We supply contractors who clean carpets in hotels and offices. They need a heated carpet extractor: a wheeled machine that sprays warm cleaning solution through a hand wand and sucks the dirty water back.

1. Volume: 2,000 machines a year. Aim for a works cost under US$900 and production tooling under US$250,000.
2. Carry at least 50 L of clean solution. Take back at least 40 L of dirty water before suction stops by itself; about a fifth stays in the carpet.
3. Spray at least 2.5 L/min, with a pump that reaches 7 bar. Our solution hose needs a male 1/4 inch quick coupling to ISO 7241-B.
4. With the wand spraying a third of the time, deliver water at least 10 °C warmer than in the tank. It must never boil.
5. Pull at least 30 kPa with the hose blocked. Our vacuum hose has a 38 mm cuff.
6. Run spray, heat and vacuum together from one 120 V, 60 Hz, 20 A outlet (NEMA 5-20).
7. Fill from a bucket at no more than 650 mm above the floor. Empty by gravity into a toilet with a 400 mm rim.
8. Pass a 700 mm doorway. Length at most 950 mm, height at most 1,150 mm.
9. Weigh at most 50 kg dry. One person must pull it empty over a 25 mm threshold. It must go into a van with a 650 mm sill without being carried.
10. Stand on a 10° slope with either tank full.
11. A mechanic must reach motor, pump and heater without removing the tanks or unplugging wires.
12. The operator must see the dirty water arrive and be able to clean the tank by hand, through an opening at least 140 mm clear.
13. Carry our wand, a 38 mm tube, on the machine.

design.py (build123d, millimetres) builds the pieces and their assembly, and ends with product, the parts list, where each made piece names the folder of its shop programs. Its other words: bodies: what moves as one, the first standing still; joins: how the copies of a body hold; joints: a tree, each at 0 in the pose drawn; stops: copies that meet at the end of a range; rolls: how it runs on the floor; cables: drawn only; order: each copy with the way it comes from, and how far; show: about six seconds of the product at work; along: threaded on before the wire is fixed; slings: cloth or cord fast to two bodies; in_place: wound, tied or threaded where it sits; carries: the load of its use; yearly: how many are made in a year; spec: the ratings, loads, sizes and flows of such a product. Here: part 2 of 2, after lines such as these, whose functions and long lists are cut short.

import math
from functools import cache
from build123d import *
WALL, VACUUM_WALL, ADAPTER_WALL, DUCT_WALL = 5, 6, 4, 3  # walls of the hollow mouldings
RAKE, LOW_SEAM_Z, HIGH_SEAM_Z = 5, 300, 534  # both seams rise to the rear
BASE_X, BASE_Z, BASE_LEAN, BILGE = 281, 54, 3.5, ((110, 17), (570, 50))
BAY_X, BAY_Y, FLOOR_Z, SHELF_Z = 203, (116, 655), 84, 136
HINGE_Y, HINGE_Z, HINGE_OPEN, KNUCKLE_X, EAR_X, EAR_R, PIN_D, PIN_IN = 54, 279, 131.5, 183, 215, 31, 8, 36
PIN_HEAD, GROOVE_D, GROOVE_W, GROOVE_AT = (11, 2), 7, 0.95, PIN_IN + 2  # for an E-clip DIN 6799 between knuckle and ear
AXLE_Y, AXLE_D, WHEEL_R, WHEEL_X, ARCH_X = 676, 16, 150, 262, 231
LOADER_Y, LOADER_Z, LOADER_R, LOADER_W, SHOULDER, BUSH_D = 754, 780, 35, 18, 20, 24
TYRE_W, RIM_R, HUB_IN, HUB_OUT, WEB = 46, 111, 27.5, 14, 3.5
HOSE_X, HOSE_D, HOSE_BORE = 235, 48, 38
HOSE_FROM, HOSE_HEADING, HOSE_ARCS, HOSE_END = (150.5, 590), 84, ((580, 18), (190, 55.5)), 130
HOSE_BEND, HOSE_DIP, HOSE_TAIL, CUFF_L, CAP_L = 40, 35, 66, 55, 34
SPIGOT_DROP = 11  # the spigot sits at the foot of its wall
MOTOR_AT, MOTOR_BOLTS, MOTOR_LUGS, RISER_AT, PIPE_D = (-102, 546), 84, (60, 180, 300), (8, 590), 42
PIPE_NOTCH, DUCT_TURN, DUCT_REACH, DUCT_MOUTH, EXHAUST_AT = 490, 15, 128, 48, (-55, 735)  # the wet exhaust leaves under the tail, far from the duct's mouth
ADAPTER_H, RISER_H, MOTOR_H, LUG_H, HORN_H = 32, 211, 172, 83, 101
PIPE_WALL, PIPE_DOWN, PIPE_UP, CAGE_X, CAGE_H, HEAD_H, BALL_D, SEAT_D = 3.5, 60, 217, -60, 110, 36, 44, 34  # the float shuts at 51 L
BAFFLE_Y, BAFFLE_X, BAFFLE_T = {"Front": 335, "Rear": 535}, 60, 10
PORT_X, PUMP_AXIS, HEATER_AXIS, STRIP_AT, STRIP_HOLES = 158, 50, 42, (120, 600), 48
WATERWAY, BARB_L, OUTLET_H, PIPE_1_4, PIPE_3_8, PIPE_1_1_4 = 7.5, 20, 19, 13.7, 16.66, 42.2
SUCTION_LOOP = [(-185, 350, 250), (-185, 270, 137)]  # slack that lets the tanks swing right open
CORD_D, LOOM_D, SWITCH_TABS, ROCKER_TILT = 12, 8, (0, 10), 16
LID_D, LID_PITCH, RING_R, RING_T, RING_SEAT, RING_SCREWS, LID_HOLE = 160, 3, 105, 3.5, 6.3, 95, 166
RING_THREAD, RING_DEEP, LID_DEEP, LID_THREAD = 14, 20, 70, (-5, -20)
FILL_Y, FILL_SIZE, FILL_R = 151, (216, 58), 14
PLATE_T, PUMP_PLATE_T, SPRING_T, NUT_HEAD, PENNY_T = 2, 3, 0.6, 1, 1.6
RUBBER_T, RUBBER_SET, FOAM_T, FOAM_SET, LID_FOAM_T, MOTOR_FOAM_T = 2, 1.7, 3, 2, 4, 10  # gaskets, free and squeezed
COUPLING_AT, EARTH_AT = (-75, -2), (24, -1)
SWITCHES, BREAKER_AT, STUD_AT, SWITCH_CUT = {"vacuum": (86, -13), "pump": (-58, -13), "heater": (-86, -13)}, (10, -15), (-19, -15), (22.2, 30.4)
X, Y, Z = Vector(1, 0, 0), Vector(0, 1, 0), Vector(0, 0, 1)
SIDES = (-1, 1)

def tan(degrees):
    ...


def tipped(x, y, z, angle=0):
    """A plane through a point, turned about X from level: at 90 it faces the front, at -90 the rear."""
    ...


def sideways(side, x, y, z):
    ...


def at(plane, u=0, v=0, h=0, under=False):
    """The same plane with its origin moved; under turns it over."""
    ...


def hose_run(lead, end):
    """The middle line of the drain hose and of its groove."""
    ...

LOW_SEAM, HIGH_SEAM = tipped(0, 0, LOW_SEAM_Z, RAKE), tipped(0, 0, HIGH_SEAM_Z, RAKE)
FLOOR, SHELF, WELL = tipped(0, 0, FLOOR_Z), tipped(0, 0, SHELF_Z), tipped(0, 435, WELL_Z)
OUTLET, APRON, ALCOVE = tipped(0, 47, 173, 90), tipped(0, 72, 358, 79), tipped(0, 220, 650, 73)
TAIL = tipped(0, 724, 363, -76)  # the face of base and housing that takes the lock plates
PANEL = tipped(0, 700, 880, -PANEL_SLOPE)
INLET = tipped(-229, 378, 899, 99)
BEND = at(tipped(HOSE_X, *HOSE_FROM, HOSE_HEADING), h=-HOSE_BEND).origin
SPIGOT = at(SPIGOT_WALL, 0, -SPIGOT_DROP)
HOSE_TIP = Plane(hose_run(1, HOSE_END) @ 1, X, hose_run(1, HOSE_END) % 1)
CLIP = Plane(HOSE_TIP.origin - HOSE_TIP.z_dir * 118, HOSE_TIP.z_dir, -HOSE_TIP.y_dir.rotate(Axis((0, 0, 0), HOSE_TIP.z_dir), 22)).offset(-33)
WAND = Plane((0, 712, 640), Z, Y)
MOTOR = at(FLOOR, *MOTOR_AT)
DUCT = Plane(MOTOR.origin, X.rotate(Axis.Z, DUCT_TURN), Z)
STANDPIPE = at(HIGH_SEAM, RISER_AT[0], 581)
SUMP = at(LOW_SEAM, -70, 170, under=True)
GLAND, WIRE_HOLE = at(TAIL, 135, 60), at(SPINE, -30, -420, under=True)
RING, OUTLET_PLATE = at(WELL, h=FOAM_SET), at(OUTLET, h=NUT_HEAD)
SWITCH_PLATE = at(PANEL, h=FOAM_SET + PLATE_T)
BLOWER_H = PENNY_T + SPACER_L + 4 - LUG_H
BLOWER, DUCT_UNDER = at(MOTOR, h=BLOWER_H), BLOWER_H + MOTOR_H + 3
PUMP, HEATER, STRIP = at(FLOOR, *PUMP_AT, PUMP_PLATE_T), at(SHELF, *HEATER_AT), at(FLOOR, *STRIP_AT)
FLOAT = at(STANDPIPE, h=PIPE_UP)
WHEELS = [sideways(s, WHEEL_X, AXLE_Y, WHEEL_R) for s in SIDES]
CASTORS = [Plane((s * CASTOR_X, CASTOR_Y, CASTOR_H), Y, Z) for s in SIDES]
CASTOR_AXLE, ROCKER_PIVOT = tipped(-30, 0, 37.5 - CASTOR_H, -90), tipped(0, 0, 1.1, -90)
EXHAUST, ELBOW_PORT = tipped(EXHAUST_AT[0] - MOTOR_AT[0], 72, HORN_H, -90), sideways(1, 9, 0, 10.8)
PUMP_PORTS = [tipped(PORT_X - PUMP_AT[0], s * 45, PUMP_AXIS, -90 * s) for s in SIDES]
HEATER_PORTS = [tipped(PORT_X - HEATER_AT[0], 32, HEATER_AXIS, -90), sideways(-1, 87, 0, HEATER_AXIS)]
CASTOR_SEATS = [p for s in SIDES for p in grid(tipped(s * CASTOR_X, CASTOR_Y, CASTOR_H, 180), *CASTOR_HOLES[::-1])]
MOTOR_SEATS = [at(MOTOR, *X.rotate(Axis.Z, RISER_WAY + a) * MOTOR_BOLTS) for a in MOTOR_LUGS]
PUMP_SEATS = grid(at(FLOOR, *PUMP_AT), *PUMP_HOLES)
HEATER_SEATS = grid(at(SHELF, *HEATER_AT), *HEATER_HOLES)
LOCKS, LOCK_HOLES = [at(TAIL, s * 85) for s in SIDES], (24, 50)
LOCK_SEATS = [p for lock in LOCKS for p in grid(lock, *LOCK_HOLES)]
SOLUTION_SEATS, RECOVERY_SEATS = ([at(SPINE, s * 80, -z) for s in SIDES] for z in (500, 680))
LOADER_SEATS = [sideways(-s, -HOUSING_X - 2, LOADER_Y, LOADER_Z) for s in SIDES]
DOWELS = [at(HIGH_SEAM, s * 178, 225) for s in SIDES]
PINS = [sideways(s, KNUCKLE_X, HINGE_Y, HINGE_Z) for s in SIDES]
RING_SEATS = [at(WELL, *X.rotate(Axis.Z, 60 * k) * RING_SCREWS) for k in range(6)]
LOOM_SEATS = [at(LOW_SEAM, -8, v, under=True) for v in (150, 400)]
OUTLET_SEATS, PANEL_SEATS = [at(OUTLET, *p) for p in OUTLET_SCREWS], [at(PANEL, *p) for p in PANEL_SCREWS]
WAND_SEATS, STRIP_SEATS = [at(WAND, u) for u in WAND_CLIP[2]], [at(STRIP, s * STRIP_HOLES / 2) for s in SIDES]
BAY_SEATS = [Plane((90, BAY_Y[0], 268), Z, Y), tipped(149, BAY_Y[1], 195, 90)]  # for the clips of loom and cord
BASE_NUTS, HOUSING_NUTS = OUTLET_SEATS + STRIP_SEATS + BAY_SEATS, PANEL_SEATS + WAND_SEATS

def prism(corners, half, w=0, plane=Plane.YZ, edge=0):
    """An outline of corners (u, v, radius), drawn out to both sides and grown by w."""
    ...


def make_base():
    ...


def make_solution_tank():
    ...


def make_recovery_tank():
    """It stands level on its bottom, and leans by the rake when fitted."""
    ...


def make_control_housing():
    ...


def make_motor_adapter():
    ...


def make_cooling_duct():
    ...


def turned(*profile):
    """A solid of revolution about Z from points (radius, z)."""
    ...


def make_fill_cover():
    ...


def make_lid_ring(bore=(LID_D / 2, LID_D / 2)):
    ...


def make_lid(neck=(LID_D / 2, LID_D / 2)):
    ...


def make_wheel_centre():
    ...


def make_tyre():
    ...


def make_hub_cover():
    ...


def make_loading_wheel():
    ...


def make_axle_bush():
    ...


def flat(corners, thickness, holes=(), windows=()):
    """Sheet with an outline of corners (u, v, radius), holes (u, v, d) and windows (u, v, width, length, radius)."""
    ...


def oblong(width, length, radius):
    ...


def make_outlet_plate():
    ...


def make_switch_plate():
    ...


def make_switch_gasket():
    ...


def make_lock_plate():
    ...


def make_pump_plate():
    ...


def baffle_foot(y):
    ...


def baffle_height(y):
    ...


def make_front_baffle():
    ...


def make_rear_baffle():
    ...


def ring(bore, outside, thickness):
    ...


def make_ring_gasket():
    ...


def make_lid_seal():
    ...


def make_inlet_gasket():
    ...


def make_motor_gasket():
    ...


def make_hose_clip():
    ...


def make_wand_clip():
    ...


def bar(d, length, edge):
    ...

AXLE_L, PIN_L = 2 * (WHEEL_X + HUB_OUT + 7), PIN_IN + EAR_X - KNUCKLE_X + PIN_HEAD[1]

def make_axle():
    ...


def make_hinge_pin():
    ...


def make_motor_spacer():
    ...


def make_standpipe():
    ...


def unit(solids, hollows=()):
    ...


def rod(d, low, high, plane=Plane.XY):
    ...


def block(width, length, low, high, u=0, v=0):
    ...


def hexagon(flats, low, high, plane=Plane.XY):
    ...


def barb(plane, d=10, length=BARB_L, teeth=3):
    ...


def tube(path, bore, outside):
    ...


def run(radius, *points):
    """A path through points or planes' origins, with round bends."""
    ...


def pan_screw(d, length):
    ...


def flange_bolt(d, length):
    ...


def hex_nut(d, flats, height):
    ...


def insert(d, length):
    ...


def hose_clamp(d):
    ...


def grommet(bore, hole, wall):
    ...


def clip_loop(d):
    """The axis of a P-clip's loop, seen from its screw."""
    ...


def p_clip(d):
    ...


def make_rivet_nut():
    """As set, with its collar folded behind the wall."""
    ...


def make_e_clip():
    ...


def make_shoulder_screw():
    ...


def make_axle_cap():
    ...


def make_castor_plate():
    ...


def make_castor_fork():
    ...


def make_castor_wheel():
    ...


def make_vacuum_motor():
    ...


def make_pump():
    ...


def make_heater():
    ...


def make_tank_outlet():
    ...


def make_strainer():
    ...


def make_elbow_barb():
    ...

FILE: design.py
def make_coupling():
    """A male quick coupling of 1/4 inch, ISO 7241-B, on 1/4-18 NPT."""
    outside = [(PIPE_1_4 / 2, -15), (PIPE_1_4 / 2, 0), (9, 0), (9, 16), (7.1, 18), (7.1, 26), (5.9, 27), (5.9, 30), (7.1, 31), (7.1, 40), (6.4, 41)]
    nipple = turned((WATERWAY / 2, -15), *outside, (3.5, 41), (3.5, 39), (5.5, 37), (5.5, 31.5), (WATERWAY / 2, 31.5))
    return unit([nipple, hex_nut(12, 19, 9)])

def make_poppet():
    return unit([turned((0, 35.5), (4.2, 37.5), (4.2, 38.3), (3.4, 39.1), (1.2, 39.1), (1.2, 42.5), (0, 42.5)), block(1.2, 10.6, 34.5, 36.8)])


def make_coupling_barb():
    return unit([hexagon(19, 0, 18), barb(Plane.XY.offset(18))], [rod(PIPE_1_4, 0, 14), rod(WATERWAY, 0, 18 + BARB_L)])


def make_inlet_barb():
    """A barb for a vacuum cuff of 38, on 1 1/4 NPT."""
    return unit([rod(PIPE_1_1_4, -24, 0), rod(54, 0, 3), hexagon(46, 3, 13), rod(42, 13, 22), barb(Plane.XY.offset(22), 38, 34, 4)], [rod(31, -24, 56)])


def make_inlet_elbow():
    return unit([rod(45.5, 0, 3), tube(run(26, (0, 0, 3), (0, 0, 46), (0, 60, 46)), 36, 48)], [rod(PIPE_1_1_4, 0, 19)])


def make_drain_spigot():
    return unit([rod(34, -VACUUM_WALL, 0), rod(44, 0, 3), barb(Plane.XY.offset(3), HOSE_BORE, 30)], [rod(30, -VACUUM_WALL, 33)])


def make_drain_hose():
    start, tail, low = SPIGOT.offset(4).origin, SPIGOT.offset(HOSE_TAIL - SPIGOT_DROP / tan(HOSE_DIP / 2)).origin, BEND - Z * HOSE_BEND
    with BuildLine() as path:
        Line(start, tail)
        TangentArc(tail, low, tangent=SPIGOT.z_dir)
        TangentArc(low, (HOSE_X, *HOSE_FROM), tangent=-Y)
        add(hose_run(1, HOSE_END - CAP_L).edges().sort_by(Axis.Z)[1:])
    cuff = HOSE_TIP * turned((19, -CUFF_L - CAP_L), (25, -CUFF_L - CAP_L), (26, 3 - CUFF_L - CAP_L), (26, -CAP_L), (22, -CAP_L), (22, -4), (19, -4))
    return unit([tube(path.wire(), HOSE_BORE, HOSE_D), cuff])


def make_drain_cap():
    ribs = [(25, -CAP_L), (25, -21), (27, -20), (27, -16), (25, -15), (25, -12), (27, -11), (27, -2), (25, 0)]
    return turned((22, -CAP_L), *ribs, (0, 0), (0, -4), (22, -4))


def make_float_cage():
    seat, middle = tipped(CAGE_X, 0, 0), tipped(CAGE_X / 2, 0, HEAD_H / 2)
    head, passage = (prism(oblong(50 - CAGE_X, 50, 24), HEAD_H / 2, -w, middle) for w in (0, 2.5))
    windows = [seat * block(*size, 10 - CAGE_H, -8) for size in ((24, 60), (60, 24))]
    bores = [rod(PIPE_D, -25, 0), rod(SEAT_D, 0, 3), rod(BALL_D + 2, 2 - CAGE_H, 0, seat), rod(SEAT_D, 0, 3, seat)]
    return unit([head, rod(50, -25, 0), rod(50, -CAGE_H, 0, seat)], [passage, *bores, *windows])


def hose(start, end, *via):
    """A solution hose between two barbs."""
    return tube(run(50, start.offset(1), *via, end.offset(1)), 10, 16)


def make_switch_housing():
    wedge = prism([(-15.65, -3.4, 0), (-14.9, -0.8, 0), (14.9, -0.8, 0), (15.65, -3.4, 0), (14.9, -11, 0), (-14.9, -11, 0)], 5, plane=Plane.XZ)
    body = [block(32, 25, 0, 2.2), block(29.9, 21.9, -17, 0), wedge] + [block(0.8, 6.3, -26, -17, u) for u in SWITCH_TABS]
    return unit(body, [block(27.9, 20.5, -5.7, 3), rod(1.3, -10.7, 10.7, ROCKER_PIVOT)])


def make_switch_rocker():
    paddle = prism([(-13.3, -2, 0), (13.3, -2, 0), (13.3, 3.3, 0), (0, 1.4, 0), (-13.3, 3.3, 0)], 10.1, plane=Plane.XZ)
    return unit([Pos(ROCKER_PIVOT.origin) * Rot(Y=-ROCKER_TILT / 2) * paddle, rod(1.2, -10.65, 10.65, ROCKER_PIVOT)])


def make_breaker():
    return unit([block(29, 15, -32, 0), rod(10, 0, 10), rod(6, 10, 15)] + [block(0.8, 6.3, -41, -32, s * 8) for s in SIDES])


def make_terminal_block():
    return unit([flat(oblong(58, 24, 2), 3, [(s * STRIP_HOLES / 2, 0, 5.5) for s in SIDES]), block(38, 24, 3, 20)])


def make_gland():
    return unit([rod(20, -8, 0), hexagon(25, 0, 17), turned((0, 17), (12, 17), (11, 24), (8, 27), (0, 27))], [rod(CORD_D, -8, 27)])


def make_cord():
    """The plug to NEMA 5-20P, with the length of its cord that the gland grips."""
    plug = turned((0, -8), (CORD_D / 2, -8), (CORD_D / 2, 34), (9, 34), (17, 48), (17, 68), (0, 68))
    return unit([plug, block(1.5, 6.4, 68, 84, 6.4, 3), block(6.4, 1.5, 68, 84, -7, 3), rod(4.8, 68, 87, tipped(0, -9, 0))])


# Where the bought units stand, and where their hoses start

def on(plane, local):
    return Plane(plane.location * local.location)


def spun(plane, angle):
    return Plane(plane.location * Rot(Z=angle))


SUMP_ELBOW, COUPLING = spun(SUMP.offset(OUTLET_H), -90), at(OUTLET_PLATE, *COUPLING_AT, PLATE_T + 2.5)
BULKHEAD, INLET_ELBOW = at(OUTLET_PLATE, *COUPLING_AT, under=True), at(INLET, h=-VACUUM_WALL - 0.1, under=True)
TANK_OUT, COUPLING_IN, HORN_OUT = on(SUMP_ELBOW, ELBOW_PORT), BULKHEAD.offset(18), on(BLOWER, EXHAUST)
(PUMP_IN, PUMP_OUT), (HEATER_IN, HEATER_OUT) = [on(PUMP, p) for p in PUMP_PORTS], [on(HEATER, p) for p in HEATER_PORTS]
HUB_COVERS = [spun(p, a) for p, a in zip(WHEELS, (-129, -51))]
ROCKERS = [spun(at(SWITCH_PLATE, *p), 90) for p in SWITCHES.values()]
BREAKER = at(SWITCH_PLATE, *BREAKER_AT, -PLATE_T)
STUDS = [at(OUTLET_PLATE, *EARTH_AT, PLATE_T), at(SWITCH_PLATE, *STUD_AT)]
TERMINALS, WAND_FOOT = STRIP.offset(NUT_HEAD), WAND.offset(NUT_HEAD)
LOOM_CLIPS, CORD_CLIP = [BAY_SEATS[0].offset(NUT_HEAD), *LOOM_SEATS], BAY_SEATS[1].offset(NUT_HEAD)
BAFFLES = {name: [Plane((s * BAFFLE_X, y + s * BAFFLE_T / 2, baffle_foot(y)), X * s, -Y * s) for s in SIDES] for name, y in BAFFLE_Y.items()}
BALL_LOW = at(FLOAT, CAGE_X, 0, BALL_D / 2 - CAGE_H + 2)
BALL_RISE = CAGE_H - 2 - BALL_D / 2 - math.sqrt(BALL_D ** 2 - SEAT_D ** 2) / 2

if __name__ == "__main__":
    m5_short, m5_long, m6_short, penny = pan_screw(5, 8), pan_screw(5, 16), flange_bolt(6, 10), ring(6.4, 18, PENNY_T)
    m5_insert, m6_insert, m8_insert = insert(5, 8), insert(6, 8), insert(8, 10)
    assembly = Compound(children=[
        make_base(),  # Base-1
        make_solution_tank(),  # Solution tank-1
        Rot(X=RAKE) * make_recovery_tank(),  # Recovery tank-1

        make_control_housing(),  # Control housing-1
        *[p.offset(-PIN_IN) * make_hinge_pin() for p in PINS],  # Hinge pin
        *[p.offset(GROOVE_AT - PIN_IN) * make_e_clip() for p in PINS],  # Pin clip
        *[p.offset(-18) * bar(10, 36, 1) for p in DOWELS],  # Dowel
        *[p * make_lock_plate() for p in LOCKS],  # Lock plate
        *[p.offset(PLATE_T) * m6_short for p in LOCK_SEATS[1::2] + LOCK_SEATS[::2]],  # Lock screw
        *[p.offset(WALL) * penny for p in SOLUTION_SEATS + RECOVERY_SEATS],  # Housing washer
        *[p.offset(WALL + PENNY_T) * pan_screw(6, 14) for p in SOLUTION_SEATS + RECOVERY_SEATS],  # Housing screw
        *[p * m6_insert for p in MOTOR_SEATS + PUMP_SEATS + HEATER_SEATS + LOCK_SEATS[1::2]],  # Base insert
        *[p * m6_insert for p in SOLUTION_SEATS + RECOVERY_SEATS + LOCK_SEATS[::2]],  # Tank insert
        *[p * m8_insert for p in CASTOR_SEATS + LOADER_SEATS],  # Wheel insert
        *[p * m5_insert for p in RING_SEATS + [CLIP] + LOOM_SEATS],  # Small insert
        *[p * make_rivet_nut() for p in BASE_NUTS + HOUSING_NUTS],  # Rivet nut

        sideways(1, -AXLE_L / 2, AXLE_Y, WHEEL_R) * make_axle(),  # Axle-1
        *[p.offset(ARCH_X - WHEEL_X) * make_axle_bush() for p in WHEELS],  # Axle bush
        *[p * make_wheel_centre() for p in HUB_COVERS],  # Wheel centre
        *[p * make_tyre() for p in HUB_COVERS],  # Tyre
        *[p.offset(HUB_OUT + 0.4) * make_axle_cap() for p in WHEELS],  # Axle cap
        *[p * make_hub_cover() for p in HUB_COVERS],  # Hub cover
        *[p * make_castor_plate() for p in CASTORS],  # Castor plate
        *[p * make_castor_fork() for p in CASTORS],  # Castor fork
        *[p * make_castor_wheel() for p in CASTORS],  # Castor wheel
        *[p.offset(2.5) * flange_bolt(8, 12) for p in CASTOR_SEATS],  # Castor bolt
        *[p * ring(8.4, 24, 2) for p in LOADER_SEATS],  # Loader washer
        *[p.offset(2 + SHOULDER / 2) * make_loading_wheel() for p in LOADER_SEATS],  # Loading wheel
        *[p.offset(2) * make_shoulder_screw() for p in LOADER_SEATS],  # Shoulder screw

        HIGH_SEAM * make_fill_cover(),  # Fill cover-1
        SUMP * make_tank_outlet(),  # Tank outlet-1
        at(SUMP, h=-WALL, under=True) * make_strainer(),  # Strainer-1
        SUMP_ELBOW * make_elbow_barb(),  # Elbow barb-1
        PUMP.offset(-PUMP_PLATE_T) * make_pump_plate(),  # Pump plate-1
        PUMP * make_pump(),  # Pump-1
        *[p.offset(6) * flange_bolt(6, 16) for p in PUMP_SEATS],  # Pump screw
        HEATER * make_heater(),  # Heater-1
        *[p.offset(2) * m6_short for p in HEATER_SEATS],  # Heater screw
        OUTLET_PLATE * make_outlet_plate(),  # Outlet plate-1
        *[p.offset(NUT_HEAD + PLATE_T) * m5_long for p in OUTLET_SEATS],  # Outlet screw
        COUPLING.offset(-2.5) * ring(15, 28, 2.5),  # Coupling washer-1
        COUPLING * make_coupling(),  # Coupling-1
        COUPLING * make_poppet(),  # Poppet-1
        BULKHEAD * make_coupling_barb(),  # Coupling barb-1
        hose(TANK_OUT, PUMP_IN, TANK_OUT.offset(170), *SUCTION_LOOP, PUMP_IN.offset(75)),  # Suction hose-1
        hose(PUMP_OUT, HEATER_IN, PUMP_OUT.offset(72), PUMP_OUT.offset(72).origin + Z * 104, HEATER_IN.offset(170).origin + Z * 63, HEATER_IN.offset(60)),  # Pressure hose-1
        hose(HEATER_OUT, COUPLING_IN, HEATER_OUT.offset(73), COUPLING_IN.offset(45)),  # Hot hose-1
        *[p.offset(11) * hose_clamp(16) for p in (TANK_OUT, PUMP_IN, PUMP_OUT, HEATER_IN, HEATER_OUT, COUPLING_IN)],  # Small clamp

        *[p * make_front_baffle() for p in BAFFLES["Front"]],  # Front baffle
        *[p * make_rear_baffle() for p in BAFFLES["Rear"]],  # Rear baffle
        INLET.offset(RUBBER_SET - RUBBER_T) * make_inlet_gasket(),  # Inlet gasket-1
        INLET.offset(RUBBER_SET) * make_inlet_barb(),  # Inlet barb-1
        INLET_ELBOW * make_inlet_elbow(),  # Inlet elbow-1
        RING.offset(-FOAM_T) * make_ring_gasket(),  # Ring gasket-1
        RING * make_lid_ring(),  # Lid ring-1
        *[p.offset(FOAM_SET + RING_T) * pan_screw(5, 12) for p in RING_SEATS],  # Ring screw
        RING.offset(RING_T) * make_lid_seal(),  # Lid seal-1
        RING.offset(RING_SEAT) * make_lid(),  # Lid-1
        FLOAT * make_float_cage(),  # Float cage-1
        BALL_LOW * Sphere(BALL_D / 2),  # Float ball-1
        at(STANDPIPE, under=True) * grommet(PIPE_D - 1.6, 50, VACUUM_WALL),  # Pipe grommet-1
        STANDPIPE.offset(-PIPE_DOWN) * make_standpipe(),  # Standpipe-1
        tube(run(300, STANDPIPE.offset(-25), STANDPIPE.offset((STANDPIPE.origin.Y - RISER_AT[1]) / math.sin(math.radians(RAKE))), (*RISER_AT, FLOOR_Z + RISER_H - 25)), 40, 48),  # Vacuum hose-1
        MOTOR * make_motor_adapter(),  # Motor adapter-1
        BLOWER.offset(-MOTOR_FOAM_T) * make_motor_gasket(),  # Motor gasket-1
        BLOWER * make_vacuum_motor(),  # Vacuum motor-1
        *[p * penny for p in MOTOR_SEATS],  # Motor washer
        *[p.offset(PENNY_T) * make_motor_spacer() for p in MOTOR_SEATS],  # Motor spacer
        *[p.offset(BLOWER_H + LUG_H) * flange_bolt(6, 130) for p in MOTOR_SEATS],  # Motor bolt
        at(MOTOR, h=DUCT_UNDER, under=True) * grommet(43, 50, DUCT_WALL),  # Duct grommet-1
        DUCT * make_cooling_duct(),  # Cooling duct-1
        tube(run(45, HORN_OUT, (*EXHAUST_AT, HORN_OUT.origin.Z), (*EXHAUST_AT, BASE_Z - 8)), 43.6, 48),  # Exhaust hose-1
        SPIGOT * make_drain_spigot(),  # Drain spigot-1
        make_drain_hose(),  # Drain hose-1
        HOSE_TIP * make_drain_cap(),  # Drain cap-1
        *[p * hose_clamp(48) for p in (spun(SPIGOT.offset(22), 180), STANDPIPE.offset(-42), spun(HORN_OUT.offset(16), 180))],  # Large clamp
        CLIP * make_hose_clip(),  # Hose clip-1
        WAND_FOOT * make_wand_clip(),  # Wand clip-1
        *[p * m5_short for p in [CLIP.offset(SPRING_T)] + [seat.offset(1.8) for seat in LOOM_SEATS]],  # Short clip screw
        *[p.offset(NUT_HEAD + foot) * m5_long for seats, foot in ((BAY_SEATS, 1.8), (WAND_SEATS, SPRING_T)) for p in seats],  # Clip screw

        PANEL.offset(FOAM_SET - FOAM_T) * make_switch_gasket(),  # Switch gasket-1
        *[p.offset(NUT_HEAD) * ring(5.3, 10, 1) for p in PANEL_SEATS],  # Panel washer
        PANEL.offset(FOAM_SET) * make_switch_plate(),  # Switch plate-1
        *[p.offset(FOAM_SET + PLATE_T) * m5_long for p in PANEL_SEATS],  # Panel screw
        *[p * make_switch_housing() for p in ROCKERS],  # Switch
        *[p * make_switch_rocker() for p in ROCKERS],  # Rocker
        BREAKER * make_breaker(),  # Breaker-1
        BREAKER.offset(PLATE_T) * hex_nut(10, 12, 2),  # Breaker nut-1
        *[p * pan_screw(4, 12) for p in STUDS],  # Earth stud
        *[at(p, h=-PLATE_T, under=True) * ring(4.1, 7.6, 0.9) for p in STUDS],  # Earth washer
        *[at(p, h=-PLATE_T - 0.9, under=True) * hex_nut(4, 7, 3.2) for p in STUDS],  # Earth nut
        TERMINALS * make_terminal_block(),  # Terminal block-1
        *[p.offset(NUT_HEAD + 3) * m5_long for p in STRIP_SEATS],  # Terminal screw
        WIRE_HOLE * grommet(16, 25, WALL),  # Wire grommet-1
        *[p * p_clip(LOOM_D) for p in LOOM_CLIPS],  # Loom clip
        CORD_CLIP * p_clip(CORD_D),  # Cord clip-1
        GLAND * make_gland(),  # Cord gland-1
        at(GLAND, h=-WALL, under=True) * hex_nut(20, 24, 3),  # Gland nut-1
        GLAND * make_cord(),  # Mains cord-1
    ])


def xyz(vector):
    return [round(v, 4) for v in vector]


def copies(name, first, last=None):
    return [f"{name}-{k}" for k in range(first, (last or first) + 1)]


def made(name, material, finish, **more):
    return {name: {"folder": name.lower().replace(" ", "_"), "material": material, "finish": finish, **more}}


def bought(name, sold_as, material, finish, grams, *threads, **more):
    return {name: {"bought": sold_as, "material": material, "finish": finish, "grams": grams, "threads": list(threads), **more}}


def thread(male, d, pitch, start, end):
    return {"male": male, "d": d, "pitch": pitch, "from": [0, 0, start], "to": [0, 0, end]}


def bolt(name, d, length):
    pitch = {6: 1, 8: 1.25}[d]
    sold_as = f"serrated hex flange bolt M{d} x {length}, class 8.8, zinc plated, DIN 6921"
    return bought(name, sold_as, "steel, class 8.8", "zinc steel", round(d * d * (length + 22) / 162), thread(True, d, pitch, -max(2 * pitch, length - 24), -length))


def joint(name, kind, carrier, plane, **more):
    return {"name": name, "type": kind, "on": carrier, "moves": name, "at": xyz(plane.origin), "axis": xyz(plane.z_dir), **more}


def put(names, way, travel):
    return {"put": names.split(", ") if isinstance(names, str) else names, "from": xyz(getattr(way, "z_dir", way)), "travel": travel}


def each(name, first, planes, travel):
    return [put(f"{name}-{k}", p, travel) for k, p in enumerate(planes, first)]


def laid(name, clamps):
    """A hose is pushed on its barbs and bent into place, with its clamps slipped on first"""
    return [{"put": [name], "in_place": "threaded"}, *[{"put": [clamp], "along": name} for clamp in clamps]]


def baffle_way(side, y):
    """It leans toward the lid's hole, leaves the wall and goes up through the hole, its toe last."""
    ahead, height = WELL.origin.Y - y, baffle_height(y)
    lean, edge = -math.degrees(math.atan2(ahead, height)), math.copysign(BAFFLE_T / 2, ahead)
    moves = [(112, 0), (0, 16), (84, 38), (0, height - 84), (-57, 39), (0, 100)]  # inward, upward
    return {"turn": {"at": [0, y + edge, round(baffle_foot(y), 2)], "axis": [1, 0, 0], "angle": round(lean, 2)},
            "path": [xyz(Z.rotate(Axis.X, lean) * up - X * side * inward) for inward, up in moves]}


def wire(colour, start, end, *via):
    """A core between two terminals, each a body and a plane that faces along the wire."""
    stops = [(start[0], start[1].origin, start[1].z_dir), *via, (end[0], end[1].origin, -end[1].z_dir)]
    return {"d": 3, "finish": f"{colour} plastic", "through": [[body, xyz(point), xyz(way)] for body, point, way in stops]}


def loom(k):
    """One of five cores: a slack loop between two clips at the hinge, then under the solution tank and up the control housing."""
    first, *under = [on(p, clip_loop(LOOM_D)) for p in LOOM_CLIPS]
    base = [tipped(125, 300, 255, 90), first, sideways(-1, -20, 215, 245), tipped(-20, 130, 275)]
    tanks = [*under, tipped(-22, 500, 335, -80), at(WIRE_HOLE, under=True), tipped(-30, 668, 500), tipped(-30, 680, 770)]
    return [(body, at(p, *X.rotate(Axis.Z, 72 * k) * 2.5).origin, p.z_dir) for body, places in (("base", base), ("tanks", tanks)) for p in places]


LIVE, NEUTRAL, EARTH = (("base", at(TERMINALS, u, 0, 20)) for u in (-12, 0, 12))
CORD_HELD = on(CORD_CLIP, clip_loop(CORD_D))
CORD_RUN = [at(GLAND, h=h, under=True) for h in (48, -20)] + [tipped(135, 652, 270, 135), CORD_HELD, CORD_HELD.offset(25)]
CORD_END = ("base", CORD_RUN[-1])
BREAKER_IN, BREAKER_OUT = (("tanks", at(BREAKER, s * 8, 0, -41, True)) for s in SIDES)
TABS = [[("tanks", at(p, u, 0, -26, True)) for u in SWITCH_TABS] for p in ROCKERS]
LOADS = [[("base", p) for p in terminals] for terminals in (  # live, neutral and earth of vacuum motor, pump and heater
    [on(BLOWER, Plane((64, v, 155), Y, X)) for v in (-6, 6)] + [at(BLOWER, 60, 0, 123)],
    [on(PUMP, Plane((-100, v, PUMP_AXIS + 20), Y, -X)) for v in (-10, 0, 10)],
    [at(HEATER, u, 0, HEATER_AXIS + 44) for u in (-25, 0, 25)])]
ALOFT = [("base", (70, 540, 230), -Y)]
SIDE_NAMES, GREY, BLACK = ("left", "right"), "#b9bcc0 plastic", "black plastic"
CASTOR = "plate castor with a polyurethane wheel of 75, 100 high, plate 77 x 67 with slots for M8, for 75 kg"
SWITCH = "rectangular rocker switch 32 x 25, cut-out 30.2 x 22.2, 1-pole, 16 A, splash-proof, rated for a motor of 1 hp"
QUICK, DRAIN, SHUT_OFF = "male quick coupling 1/4, ISO 7241-B, with sprung poppet valve", "drain hose 38 with cuff and cap", "float shut-off for 42 pipe, with cage and ball"
LOCK_OUT = {f"lock {k}": 360 * 9 for k in range(1, 5)}

product = {
    "name": "Heated carpet extractor",
    "yearly": 2000,
    "pieces": {
        **{k: v for name in ("Base", "Solution tank", "Recovery tank", "Control housing") for k, v in made(name, "HDPE", GREY).items()},
        **made("Motor adapter", "HDPE", BLACK), **made("Cooling duct", "HDPE", BLACK), **made("Fill cover", "PP", GREY),
        **made("Lid ring", "ABS", GREY, threads=[thread(False, LID_D, LID_PITCH, 0, -RING_THREAD)]),
        **made("Lid", "copolyester", "clear", threads=[thread(True, LID_D, LID_PITCH, *LID_THREAD)]),
        **made("Wheel centre", "PP", GREY), **made("Tyre", "foam", "dark grey rubber"), **made("Hub cover", "PP", GREY), **made("Loading wheel", "PP", BLACK),
        **made("Outlet plate", "aluminium 5052-H32", "aluminium"), **made("Switch plate", "aluminium 5052-H32", "aluminium"), **made("Pump plate", "aluminium 5052-H32", "aluminium"),
        **made("Lock plate", "mild steel S235", "zinc steel"), **made("Axle", "mild steel S235", "zinc steel"), **made("Hinge pin", "stainless steel 304", "stainless steel"),
        **{k: v for name in ("Ring gasket", "Lid seal", "Motor gasket", "Switch gasket") for k, v in made(name, "foam", "black rubber").items()},  # closed-cell EPDM
        **made("Inlet gasket", "rubber EPDM", "black rubber"), **made("Front baffle", "HDPE", GREY), **made("Rear baffle", "HDPE", GREY),
        **made("Axle bush", "acetal (POM)", BLACK), **made("Motor spacer", "aluminium 6061-T6", "aluminium"),
        **made("Hose clip", "stainless spring steel 301", "stainless steel", flexible=True), **made("Wand clip", "stainless spring steel 301", "stainless steel", flexible=True),
        **made("Standpipe", "PVC", GREY),
        **{name: {"bought": size} for name, size in {
            "Base insert": "INSERT M6x8", "Tank insert": "INSERT M6x8", "Wheel insert": "INSERT M8x10", "Small insert": "INSERT M5x8", "Pin clip": "DIN6799 7",
            "Coupling washer": "ISO7089 M14", "Panel washer": "ISO7089 M5", "Earth stud": "ISO7045 M4x12", "Earth nut": "ISO4032 M4",
            # These screws are stainless and go in with threadlocker, as do the shoulder screws; the joins leave it out
            "Housing screw": "ISO7045 M6x14", "Ring screw": "ISO7045 M5x12", "Short clip screw": "ISO7045 M5x8",
            **{f"{name} screw": "ISO7045 M5x16" for name in ("Outlet", "Clip", "Panel", "Terminal")}}.items()},
        **bolt("Lock screw", 6, 10), **bolt("Heater screw", 6, 10), **bolt("Pump screw", 6, 16), **bolt("Motor bolt", 6, 130), **bolt("Castor bolt", 8, 12),
        **bought("Rivet nut", "blind rivet nut M5, flat head, sheet 3-5.5, steel", "zinc steel", "zinc steel", 2.2, thread(False, 5, 0.8, -6.5, -12), set=True),
        **bought("Dowel", "dowel pin 10 x 36, stainless", "stainless steel 304", "stainless steel", 22),
        **{k: v for name in ("Housing washer", "Motor washer") for k, v in bought(name, "large or penny washer ISO7093 M6, 18 x 1.6, zinc steel", "mild steel", "zinc steel", 2.8).items()},
        **bought("Loader washer", "large or penny washer ISO7093 M8, 24 x 2, zinc steel", "mild steel", "zinc steel", 6.2),
        **bought("Earth washer", "spring lock washer M4, DIN 127 B, 4.1 x 7.6 x 0.9", "spring steel", "zinc steel", 0.2),
        **bought("Axle cap", "push-on axle cap 16 mm, domed, steel", "spring steel", "zinc steel", 6),

        **bought("Shoulder screw", "shoulder screw 10 x 20, M8, ISO 7379, 12.9", "alloy steel 12.9", "blackened steel", 27, thread(True, 8, 1.25, 0, -13)),
        **bought("Castor plate", CASTOR, "zinc steel", "zinc steel", 153), **bought("Castor fork", CASTOR, "zinc steel", "zinc steel", 194),
        **bought("Castor wheel", CASTOR, "rubber", "grey", 87),
        **bought("Vacuum motor", "three-stage bypass vacuum motor 145 mm, 120 V 13.2 A, with thermal cut-out", "zinc steel", "zinc steel", 3000),
        **bought("Pump", "diaphragm pump 120 V 1 A, 3 L/min, 8.3 bar, with pressure switch and thermal cut-out", "PA6-GF30", BLACK, 2300),
        **bought("Heater", "insulated in-line water heater 120 V 800 W, with 93 C thermostat and thermal cut-out", "stainless steel 304", "aluminium", 1500),
        **bought("Tank outlet", "spin-weld tank boss 3/8", "HDPE", "white plastic", 10, thread(False, PIPE_3_8, 1.337, -WALL, OUTLET_H)),
        **bought("Strainer", "domed suction strainer 3/8, 40 mesh", "stainless steel 304", "stainless steel", 40, thread(True, PIPE_3_8, 1.337, 0, -11.5)),
        **bought("Elbow barb", "elbow hose barb fitting R3/8, hose 10 mm, brass", "brass", "brass", 68, thread(True, PIPE_3_8, 1.337, 0, -11.5)),
        **bought("Coupling", QUICK, "brass", "brass", 60, thread(True, PIPE_1_4, 1.411, 0, -15)), **bought("Poppet", QUICK, "brass", "brass", 1.3),
        **bought("Coupling barb", "female hose barb 1/4 NPT, hose 10 mm", "brass", "brass", 35, thread(False, PIPE_1_4, 1.411, 0, 14)),
        **{k: v for name, grams in (("Suction hose", 130), ("Pressure hose", 70), ("Hot hose", 30))
           for k, v in bought(name, "braided hot water hose 10 x 16, 20 bar, 120 C", "rubber EPDM", "black rubber", grams).items()},
        **bought("Small clamp", "worm-drive hose clamp 12 to 20", "stainless steel 304", "stainless steel", 4),
        **bought("Large clamp", "worm-drive hose clamp 40 to 60", "stainless steel 304", "stainless steel", 10),
        **bought("Inlet barb", "hose barb 38 mm, 1 1/4 NPT", "PVC", GREY, 60, thread(True, PIPE_1_1_4, 2.209, 0, -24)),
        **bought("Inlet elbow", "pipe elbow, female 1 1/4 NPT", "PVC", GREY, 90, thread(False, PIPE_1_1_4, 2.209, 0, 19)),
        **bought("Float cage", SHUT_OFF, "PVC", GREY, 190), **bought("Float ball", SHUT_OFF, "PP", "white plastic", 9),
        **bought("Pipe grommet", "tank grommet for 42 pipe in a 50 hole, 6 mm wall", "rubber EPDM", "black rubber", 15),
        **bought("Duct grommet", "rubber grommet for a 50 hole, 3 mm wall", "rubber EPDM", "black rubber", 10),
        **bought("Wire grommet", "rubber grommet for a 25 hole, 5 mm wall", "rubber EPDM", "black rubber", 5),
        **bought("Vacuum hose", "self-retracting stretch vacuum hose 40 on a spring wire, 290 at rest and 700 drawn out, with soft cuffs", "rubber EPDM", "black rubber", 150),
        **bought("Exhaust hose", "wire-reinforced air hose 44", "silicone", "black rubber", 120),
        **bought("Drain spigot", "spin-weld tank spigot, hose 38", "HDPE", GREY, 18),
        **bought("Drain hose", DRAIN, "rubber EPDM", "dark grey rubber", 480), **bought("Drain cap", DRAIN, "TPE", "dark grey rubber", 35),
        **bought("Switch", SWITCH, "pa66", BLACK, 10), **bought("Rocker", SWITCH, "pa66", BLACK, 3),
        **bought("Breaker", "thermal circuit breaker 20 A 250 V, push to reset", "pa66", BLACK, 20, thread(True, 10, 0.75, 0, 10)),
        **bought("Breaker nut", "thin panel nut M10x0.75, hexagon 12, 2 thick, brass", "brass", "nickel", 1, thread(False, 10, 0.75, 0, 2)),
        **bought("Terminal block", "covered terminal block, 3 poles, 300 V, 30 A", "pa66", BLACK, 35),
        **bought("Cord gland", "cable gland M20 x 1.5, cable 7 to 13 mm, nylon, IP68", "pa6", BLACK, 13, thread(True, 20, 1.5, 0, -8)),
        **bought("Gland nut", "hex lock nut M20x1.5, 24 across flats, 3 high", "brass", "nickel", 5.3, thread(False, 20, 1.5, 0, 3)),
        **{k: v for name, d in (("Loom clip", LOOM_D), ("Cord clip", CORD_D))
           for k, v in bought(name, f"cushioned steel cable clamp for {d} mm, one M5 screw", "zinc steel", "zinc steel", 6).items()},
        **bought("Mains cord", "short mains cord SJT 12/3 with plug NEMA 5-20P, 120 V 20 A", "PVC", BLACK, 70),
    },
    "bodies": {
        "base": ["Base-1"],
        "tanks": [f"{name}-1" for name in ("Solution tank", "Recovery tank", "Control housing", "Tank outlet", "Strainer", "Elbow barb", "Small clamp", "Inlet gasket", "Inlet barb",
                                           "Inlet elbow", "Ring gasket", "Lid ring", "Lid seal", "Float cage", "Pipe grommet", "Standpipe", "Vacuum hose", "Drain spigot", "Drain hose",
                                           "Drain cap", "Hose clip", "Wand clip", "Switch gasket", "Switch plate", "Breaker", "Breaker nut", "Wire grommet")]
        + [copy for row in (("Dowel", 1, 2), ("Lock plate", 1, 2), ("Lock screw", 5, 8), ("Housing washer", 1, 4), ("Housing screw", 1, 4), ("Tank insert", 1, 8), ("Wheel insert", 9, 10),
                            ("Small insert", 1, 9), ("Rivet nut", 11, 19), ("Front baffle", 1, 2), ("Rear baffle", 1, 2), ("Loader washer", 1, 2), ("Shoulder screw", 1, 2),
                            ("Ring screw", 1, 6), ("Large clamp", 1, 2), ("Short clip screw", 1, 3), ("Clip screw", 3, 4), ("Loom clip", 2, 3), ("Panel washer", 1, 7),
                            ("Panel screw", 1, 7), ("Switch", 1, 3), ("Earth stud", 2), ("Earth washer", 2), ("Earth nut", 2)) for copy in copies(*row)],
        "lid": ["Lid-1"], "fill cover": ["Fill cover-1"], "float": ["Float ball-1"], "poppet": ["Poppet-1"], "axle": ["Axle-1"] + copies("Axle cap", 1, 2),
        **{f"{side} {body}": [f"{name}-{k}" for name in names] for k, side in enumerate(SIDE_NAMES, 1) for body, names in (
            ("wheel", ("Wheel centre", "Tyre", "Hub cover")), ("swivel", ("Castor fork",)), ("castor", ("Castor wheel",)), ("loader", ("Loading wheel",)))},
        **{f"{name} switch": [f"Rocker-{k}"] for k, name in enumerate(SWITCHES, 1)},
        **{name: [f"Lock screw-{k}"] for k, name in enumerate(LOCK_OUT, 1)},
    },
    "joins": [[copy, host, kind] for kind, rows in {
        "press": [("Base-1", copies("Base insert", 1, 15) + copies("Wheel insert", 1, 8)), ("Solution tank-1", copies("Tank insert", 1, 2) + copies("Small insert", 8, 9)),
                  ("Recovery tank-1", copies("Tank insert", 3, 4) + copies("Wheel insert", 9, 10) + copies("Small insert", 1, 7)), ("Control housing-1", copies("Tank insert", 5, 8)),
                  ("Pipe grommet-1", ["Recovery tank-1", "Standpipe-1"]), ("Duct grommet-1", ["Cooling duct-1", "Vacuum motor-1"]), ("Control housing-1", ["Wire grommet-1"]),
                  ("Axle-1", copies("Axle cap", 1, 2)), ("Cord gland-1", ["Mains cord-1"])],
        "crimp": [("Base-1", copies("Rivet nut", 1, 10)), ("Control housing-1", copies("Rivet nut", 11, 19))],
        "snap": [("Wheel centre-1", ["Hub cover-1"]), ("Wheel centre-2", ["Hub cover-2"]), ("Switch plate-1", copies("Switch", 1, 3)),
                 ("Hinge pin-1", ["Pin clip-1"]), ("Hinge pin-2", ["Pin clip-2"])],
        "overmould": [("Wheel centre-1", ["Tyre-1"]), ("Wheel centre-2", ["Tyre-2"])],
        "weld": [("Solution tank-1", ["Tank outlet-1"]), ("Recovery tank-1", ["Drain spigot-1"] + copies("Front baffle", 1, 2) + copies("Rear baffle", 1, 2))],
        "glue": [("Standpipe-1", ["Float cage-1"]), ("Vacuum motor-1", ["Motor gasket-1"]), ("Lid ring-1", ["Lid seal-1"])],
        "clamp": [("Suction hose-1", ["Elbow barb-1", "Pump-1"] + copies("Small clamp", 1, 2)), ("Pressure hose-1", ["Pump-1", "Heater-1"] + copies("Small clamp", 3, 4)),
                  ("Hot hose-1", ["Heater-1", "Coupling barb-1"] + copies("Small clamp", 5, 6)), ("Drain hose-1", ["Drain spigot-1", "Large clamp-1", "Hose clip-1"]),
                  ("Vacuum hose-1", ["Standpipe-1", "Large clamp-2"]), ("Exhaust hose-1", ["Vacuum motor-1", "Large clamp-3"])],
    }.items() for host, guests in rows for copy in guests],
    "joints": [
        joint("tanks", "hinge", "base", PINS[1], range=[0, HINGE_OPEN], after=LOCK_OUT, holds_by="hand"),  # open, the recovery tank lies on the floor
        *[joint(name, "screw", "base", p, pitch=1, range=[0, turns], comes_out=True) for (name, turns), p in zip(LOCK_OUT.items(), LOCK_SEATS[1::2])],
        joint("lid", "screw", "tanks", RING, pitch=LID_PITCH, range=[0, 360 * 6], comes_out=True),
        joint("fill cover", "slide", "tanks", at(HIGH_SEAM, 0, FILL_Y), range=[0, 50], loose=True),
        joint("float", "slide", "tanks", BALL_LOW, range=[0, round(BALL_RISE, 2)], holds_by="load"),
        joint("poppet", "slide", "base", at(COUPLING, under=True), range=[0, 3], holds_by=["Poppet-1", "Coupling-1"]),
        *[joint(f"{name} switch", "hinge", "tanks", on(p, ROCKER_PIVOT), range=[0, ROCKER_TILT], holds_by=[f"Rocker-{k}", f"Switch-{k}"]) for k, (name, p) in enumerate(zip(SWITCHES, ROCKERS), 1)],
        joint("axle", "hinge", "base", WHEELS[1]),
        *[j for side, wheel, castor, loader in zip(SIDE_NAMES, WHEELS, CASTORS, LOADER_SEATS) for j in (
            joint(f"{side} wheel", "hinge", "axle", wheel), joint(f"{side} swivel", "hinge", "base", castor),
            joint(f"{side} castor", "hinge", f"{side} swivel", on(castor, CASTOR_AXLE)), joint(f"{side} loader", "hinge", "tanks", loader.offset(2 + SHOULDER / 2)))],
    ],
    "stops": [{"joint": "tanks", "at": 0, "between": ["Solution tank-1", "Base-1"]},
              {"joint": "float", "at": 0, "between": ["Float ball-1", "Float cage-1"]}, {"joint": "float", "at": round(BALL_RISE, 2), "between": ["Float ball-1", "Float cage-1"]}],
    "slings": [["Suction hose-1", "base", "tanks"]],
    "rolls": {"along": [0, 1, 0], "wheels": [[f"{side} {body}", f"{name}-{k}"] for k, side in enumerate(SIDE_NAMES, 1) for body, name in (("wheel", "Tyre"), ("castor", "Castor wheel"))]},
    "cables": [  # The cores end in insulated push-on receptacles, and in ring lugs on the earth studs; these are left out
        {"d": CORD_D, "finish": BLACK, "through": [["base", xyz(p.origin), xyz(p.z_dir)] for p in CORD_RUN]},
        wire("black", CORD_END, LIVE), wire("white", CORD_END, NEUTRAL), wire("green", CORD_END, EARTH),
        wire("black", LIVE, BREAKER_IN, *ALOFT, *loom(0)),
        *[wire("black", BREAKER_OUT, common) for common, _ in TABS],
        *[wire("red", live, switched, *loom(k)) for k, ((_, switched), (live, _, _)) in enumerate(zip(TABS, LOADS), 1)],
        *[wire("white", NEUTRAL, neutral, *ALOFT) for _, neutral, _ in LOADS], *[wire("green", EARTH, earth, *ALOFT) for _, _, earth in LOADS],
        wire("green", EARTH, ("base", at(STUDS[0], h=-12, under=True)), *ALOFT, ("base", (20, 300, 240), -Y), ("base", (24, 124, 215), -Z), ("base", (24, 104, 172), -Y)),
        wire("green", EARTH, ("tanks", at(STUDS[1], h=-12, under=True)), *ALOFT, *loom(4)),
    ],
    "order": [
        {"put": ["Base-1"]},
        put(copies("Base insert", 1, 11), Z, 20), put(copies("Base insert", 12, 15), TAIL, 20), put(copies("Wheel insert", 1, 8), -Z, 70),
        *each("Rivet nut", 1, BASE_NUTS, 20), *each("Axle bush", 1, WHEELS, 70), put("Axle-1", X, 600),
        *[{"group": f"wheel-{k}", "steps": [{"put": [f"Wheel centre-{k}"]}, {"put": [f"Tyre-{k}"], "in_place": "poured"}]} for k in (1, 2)],
        *each("@wheel", 1, WHEELS, 70), *each("Axle cap", 1, WHEELS, 30), *each("Hub cover", 1, WHEELS, 40),
        *[put(f"Castor plate-{k}, Castor fork-{k}, Castor wheel-{k}", -Z, 70) for k in (1, 2)],
        *[{"put": [f"Castor bolt-{k}"], "path": [[0, 0, -13], [15 * (-1, -1, 1, 1)[(k - 1) % 4], 0, 0], [0, 0, -90]]} for k in range(1, 9)],
        put("Cord gland-1", GLAND, 30), put("Gland nut-1", -GLAND.z_dir, 110), put("Mains cord-1", GLAND, 150),
        put("Loom clip-1", Y, 30), put("Cord clip-1", -Y, 30), *each("Clip screw", 1, BAY_SEATS, 30),
        {"group": "duct", "steps": [{"put": ["Cooling duct-1"]}, put("Duct grommet-1", -Z, 20)]},
        *[put(name, Z, 300) for name in (copies("Motor washer", 1, 3), "Motor adapter-1", copies("Motor spacer", 1, 3), "Motor gasket-1", "Vacuum motor-1", copies("Motor bolt", 1, 3),
                                         "@duct", "Pump plate-1", "Pump-1", copies("Pump screw", 1, 4), "Heater-1", copies("Heater screw", 1, 4), "Terminal block-1", copies("Terminal screw", 1, 2))],
        {"group": "outlet", "steps": [{"put": ["Outlet plate-1"]}, put("Coupling washer-1", OUTLET, 20), put("Coupling-1, Poppet-1", OUTLET, 30), put("Coupling barb-1", BULKHEAD, 30),
                                      put("Earth stud-1", OUTLET, 20), put("Earth washer-1", BULKHEAD, 20), put("Earth nut-1", BULKHEAD, 20)]},
        put("@outlet", OUTLET, 120), put(copies("Outlet screw", 1, 6), OUTLET, 70),
        # The hot hose is clamped on the coupling before the plate goes on, the suction hose with the tanks swung open, and the vacuum hose is drawn out and pushed on its riser as they close
        *laid("Exhaust hose-1", ["Large clamp-3"]), *laid("Pressure hose-1", copies("Small clamp", 3, 4)), *laid("Hot hose-1", copies("Small clamp", 5, 6)),
        {"group": "recovery", "steps": [
            {"put": ["Recovery tank-1"]}, put(copies("Tank insert", 3, 4), Y, 170), *each("Wheel insert", 9, LOADER_SEATS, 30),
            put(copies("Small insert", 1, 6), Z, 110), put("Small insert-7", CLIP, 80), put("Drain spigot-1", SPIGOT, 120),
            *[{"put": [f"{name} baffle-{k}"], **baffle_way(s, y)} for name, y in BAFFLE_Y.items() for k, s in enumerate(SIDES, 1)],
            *each("Loader washer", 1, LOADER_SEATS, 30), *each("Loading wheel", 1, LOADER_SEATS, 30), *each("Shoulder screw", 1, LOADER_SEATS, 60),
            {"put": ["Inlet elbow-1"], "path": [[0, 15, -10], [0, 0, -110], [229, 0, 0], [0, 0, 260]]}, put("Inlet gasket-1", INLET, 60), put("Inlet barb-1", INLET, 80),
            put("Pipe grommet-1", -STANDPIPE.z_dir, 30),
            {"put": ["Float cage-1", "Float ball-1"], "path": [[0, 0, -30], [22, -130, 0], [0, 0, 300]]}, put("Standpipe-1", -STANDPIPE.z_dir, 220),
            put("Ring gasket-1", Z, 110), put("Lid ring-1", Z, 110), put(copies("Ring screw", 1, 6), Z, 110), put("Lid seal-1", Z, 110),
            put("Hose clip-1", CLIP, 80), put("Short clip screw-1", CLIP, 80),
            {"put": ["Drain hose-1", "Drain cap-1"], "in_place": "threaded"}, {"put": ["Large clamp-1"], "along": "Drain hose-1"},
            *laid("Vacuum hose-1", ["Large clamp-2"])]},
        {"group": "panel", "steps": [{"put": ["Switch plate-1"]}, *[put(f"Switch-{k}, Rocker-{k}", PANEL, 40) for k in (1, 2, 3)], put("Breaker-1", -PANEL.z_dir, 30),
                                     put("Breaker nut-1", PANEL, 20), put("Earth stud-2", PANEL, 20), put("Earth washer-2", -PANEL.z_dir, 20), put("Earth nut-2", -PANEL.z_dir, 20)]},
        {"group": "housing", "steps": [{"put": ["Control housing-1"]}, put(copies("Tank insert", 5, 8), TAIL, 30), put("Wire grommet-1", WIRE_HOLE, 20),
                                       *each("Rivet nut", 11, HOUSING_NUTS, 20), put("Wand clip-1", Y, 80), put(copies("Clip screw", 3, 4), Y, 80),
                                       put("Switch gasket-1", PANEL, 30), put(copies("Panel washer", 1, 7), PANEL, 30), put("@panel", PANEL, 70), put(copies("Panel screw", 1, 7), PANEL, 40)]},
        {"group": "top", "steps": [
            {"put": ["Solution tank-1"]}, put(copies("Tank insert", 1, 2), Y, 170), put(copies("Dowel", 1, 2), HIGH_SEAM, 30),
            put("Tank outlet-1", SUMP, 30), put("Strainer-1", LOW_SEAM, 280), put("Elbow barb-1", SUMP, 30),
            *[put(copies(*row), SUMP, 30) for row in (("Small insert", 8, 9), ("Loom clip", 2, 3), ("Short clip screw", 2, 3))],
            put("@recovery", HIGH_SEAM, 400), put("@housing", Y, 200), put(copies("Housing washer", 1, 4), Y, 170), put(copies("Housing screw", 1, 4), Y, 170)]},
        put("@top", Z, 120), *each("Hinge pin", 1, PINS, 130), put(copies("Pin clip", 1, 2), -Y, 60), *laid("Suction hose-1", copies("Small clamp", 1, 2)),
        put(copies("Lock plate", 1, 2), TAIL, 60), put(copies("Lock screw", 1, 8), TAIL, 60),
        put("Lid-1", Z, 170), {"put": ["Fill cover-1"], "path": [xyz(HIGH_SEAM.z_dir * 45), [0, -160, 0]]},
    ],
    "show": [
        {"move": {"fill cover": 45}, "seconds": 0.5}, {"move": {"fill cover": 0, **{f"{name} switch": ROCKER_TILT for name in SWITCHES}, "poppet": 3}, "seconds": 0.5},
        {"move": {"roll": 450, "float": round(BALL_RISE)}, "seconds": 1.6}, {"move": {**{f"{name} switch": 0 for name in SWITCHES}, "poppet": 0, "float": 0}, "seconds": 0.3},
        {"move": LOCK_OUT, "seconds": 0.5}, {"move": {"tanks": HINGE_OPEN}, "seconds": 1.6}, {"move": {"tanks": 0}, "seconds": 1.3},
    ],
    "carries": [{"on": ["Solution tank-1"], "newtons": 560}],
    "spec": {
        # The watts are at work, when the wand throttles the vacuum motor to about 10.5 A; with the inlet open the loads add up to 20.9 A
        "size": [826, None, 1054], "volts": 120, "watts": 2200, "hot": {"Heater-1": 93},
        "loads": [{"on": "Recovery tank-1", "newtons": 500, "way": [0, 0, -1]}, {"in": "Recovery tank-1", "bar": -0.34}, {"in": "Pressure hose-1", "bar": 8.3}, {"in": "Hot hose-1", "bar": 8.3}],
        "flows": [
            {"of": "water", "bar": 8.3, "in": xyz(SUMP.offset(-60).origin), "out": xyz(at(COUPLING, 2.4, 0, 40.5).origin), "open": {"poppet": 3}, "shut": {"poppet": 0}},
            {"of": "air", "bar": -0.34, "in": xyz(INLET.offset(50).origin), "out": [*EXHAUST_AT, BASE_Z], "open": {"float": 0}, "shut": {"float": round(BALL_RISE, 2)}, "bore": 30}],
    },
}
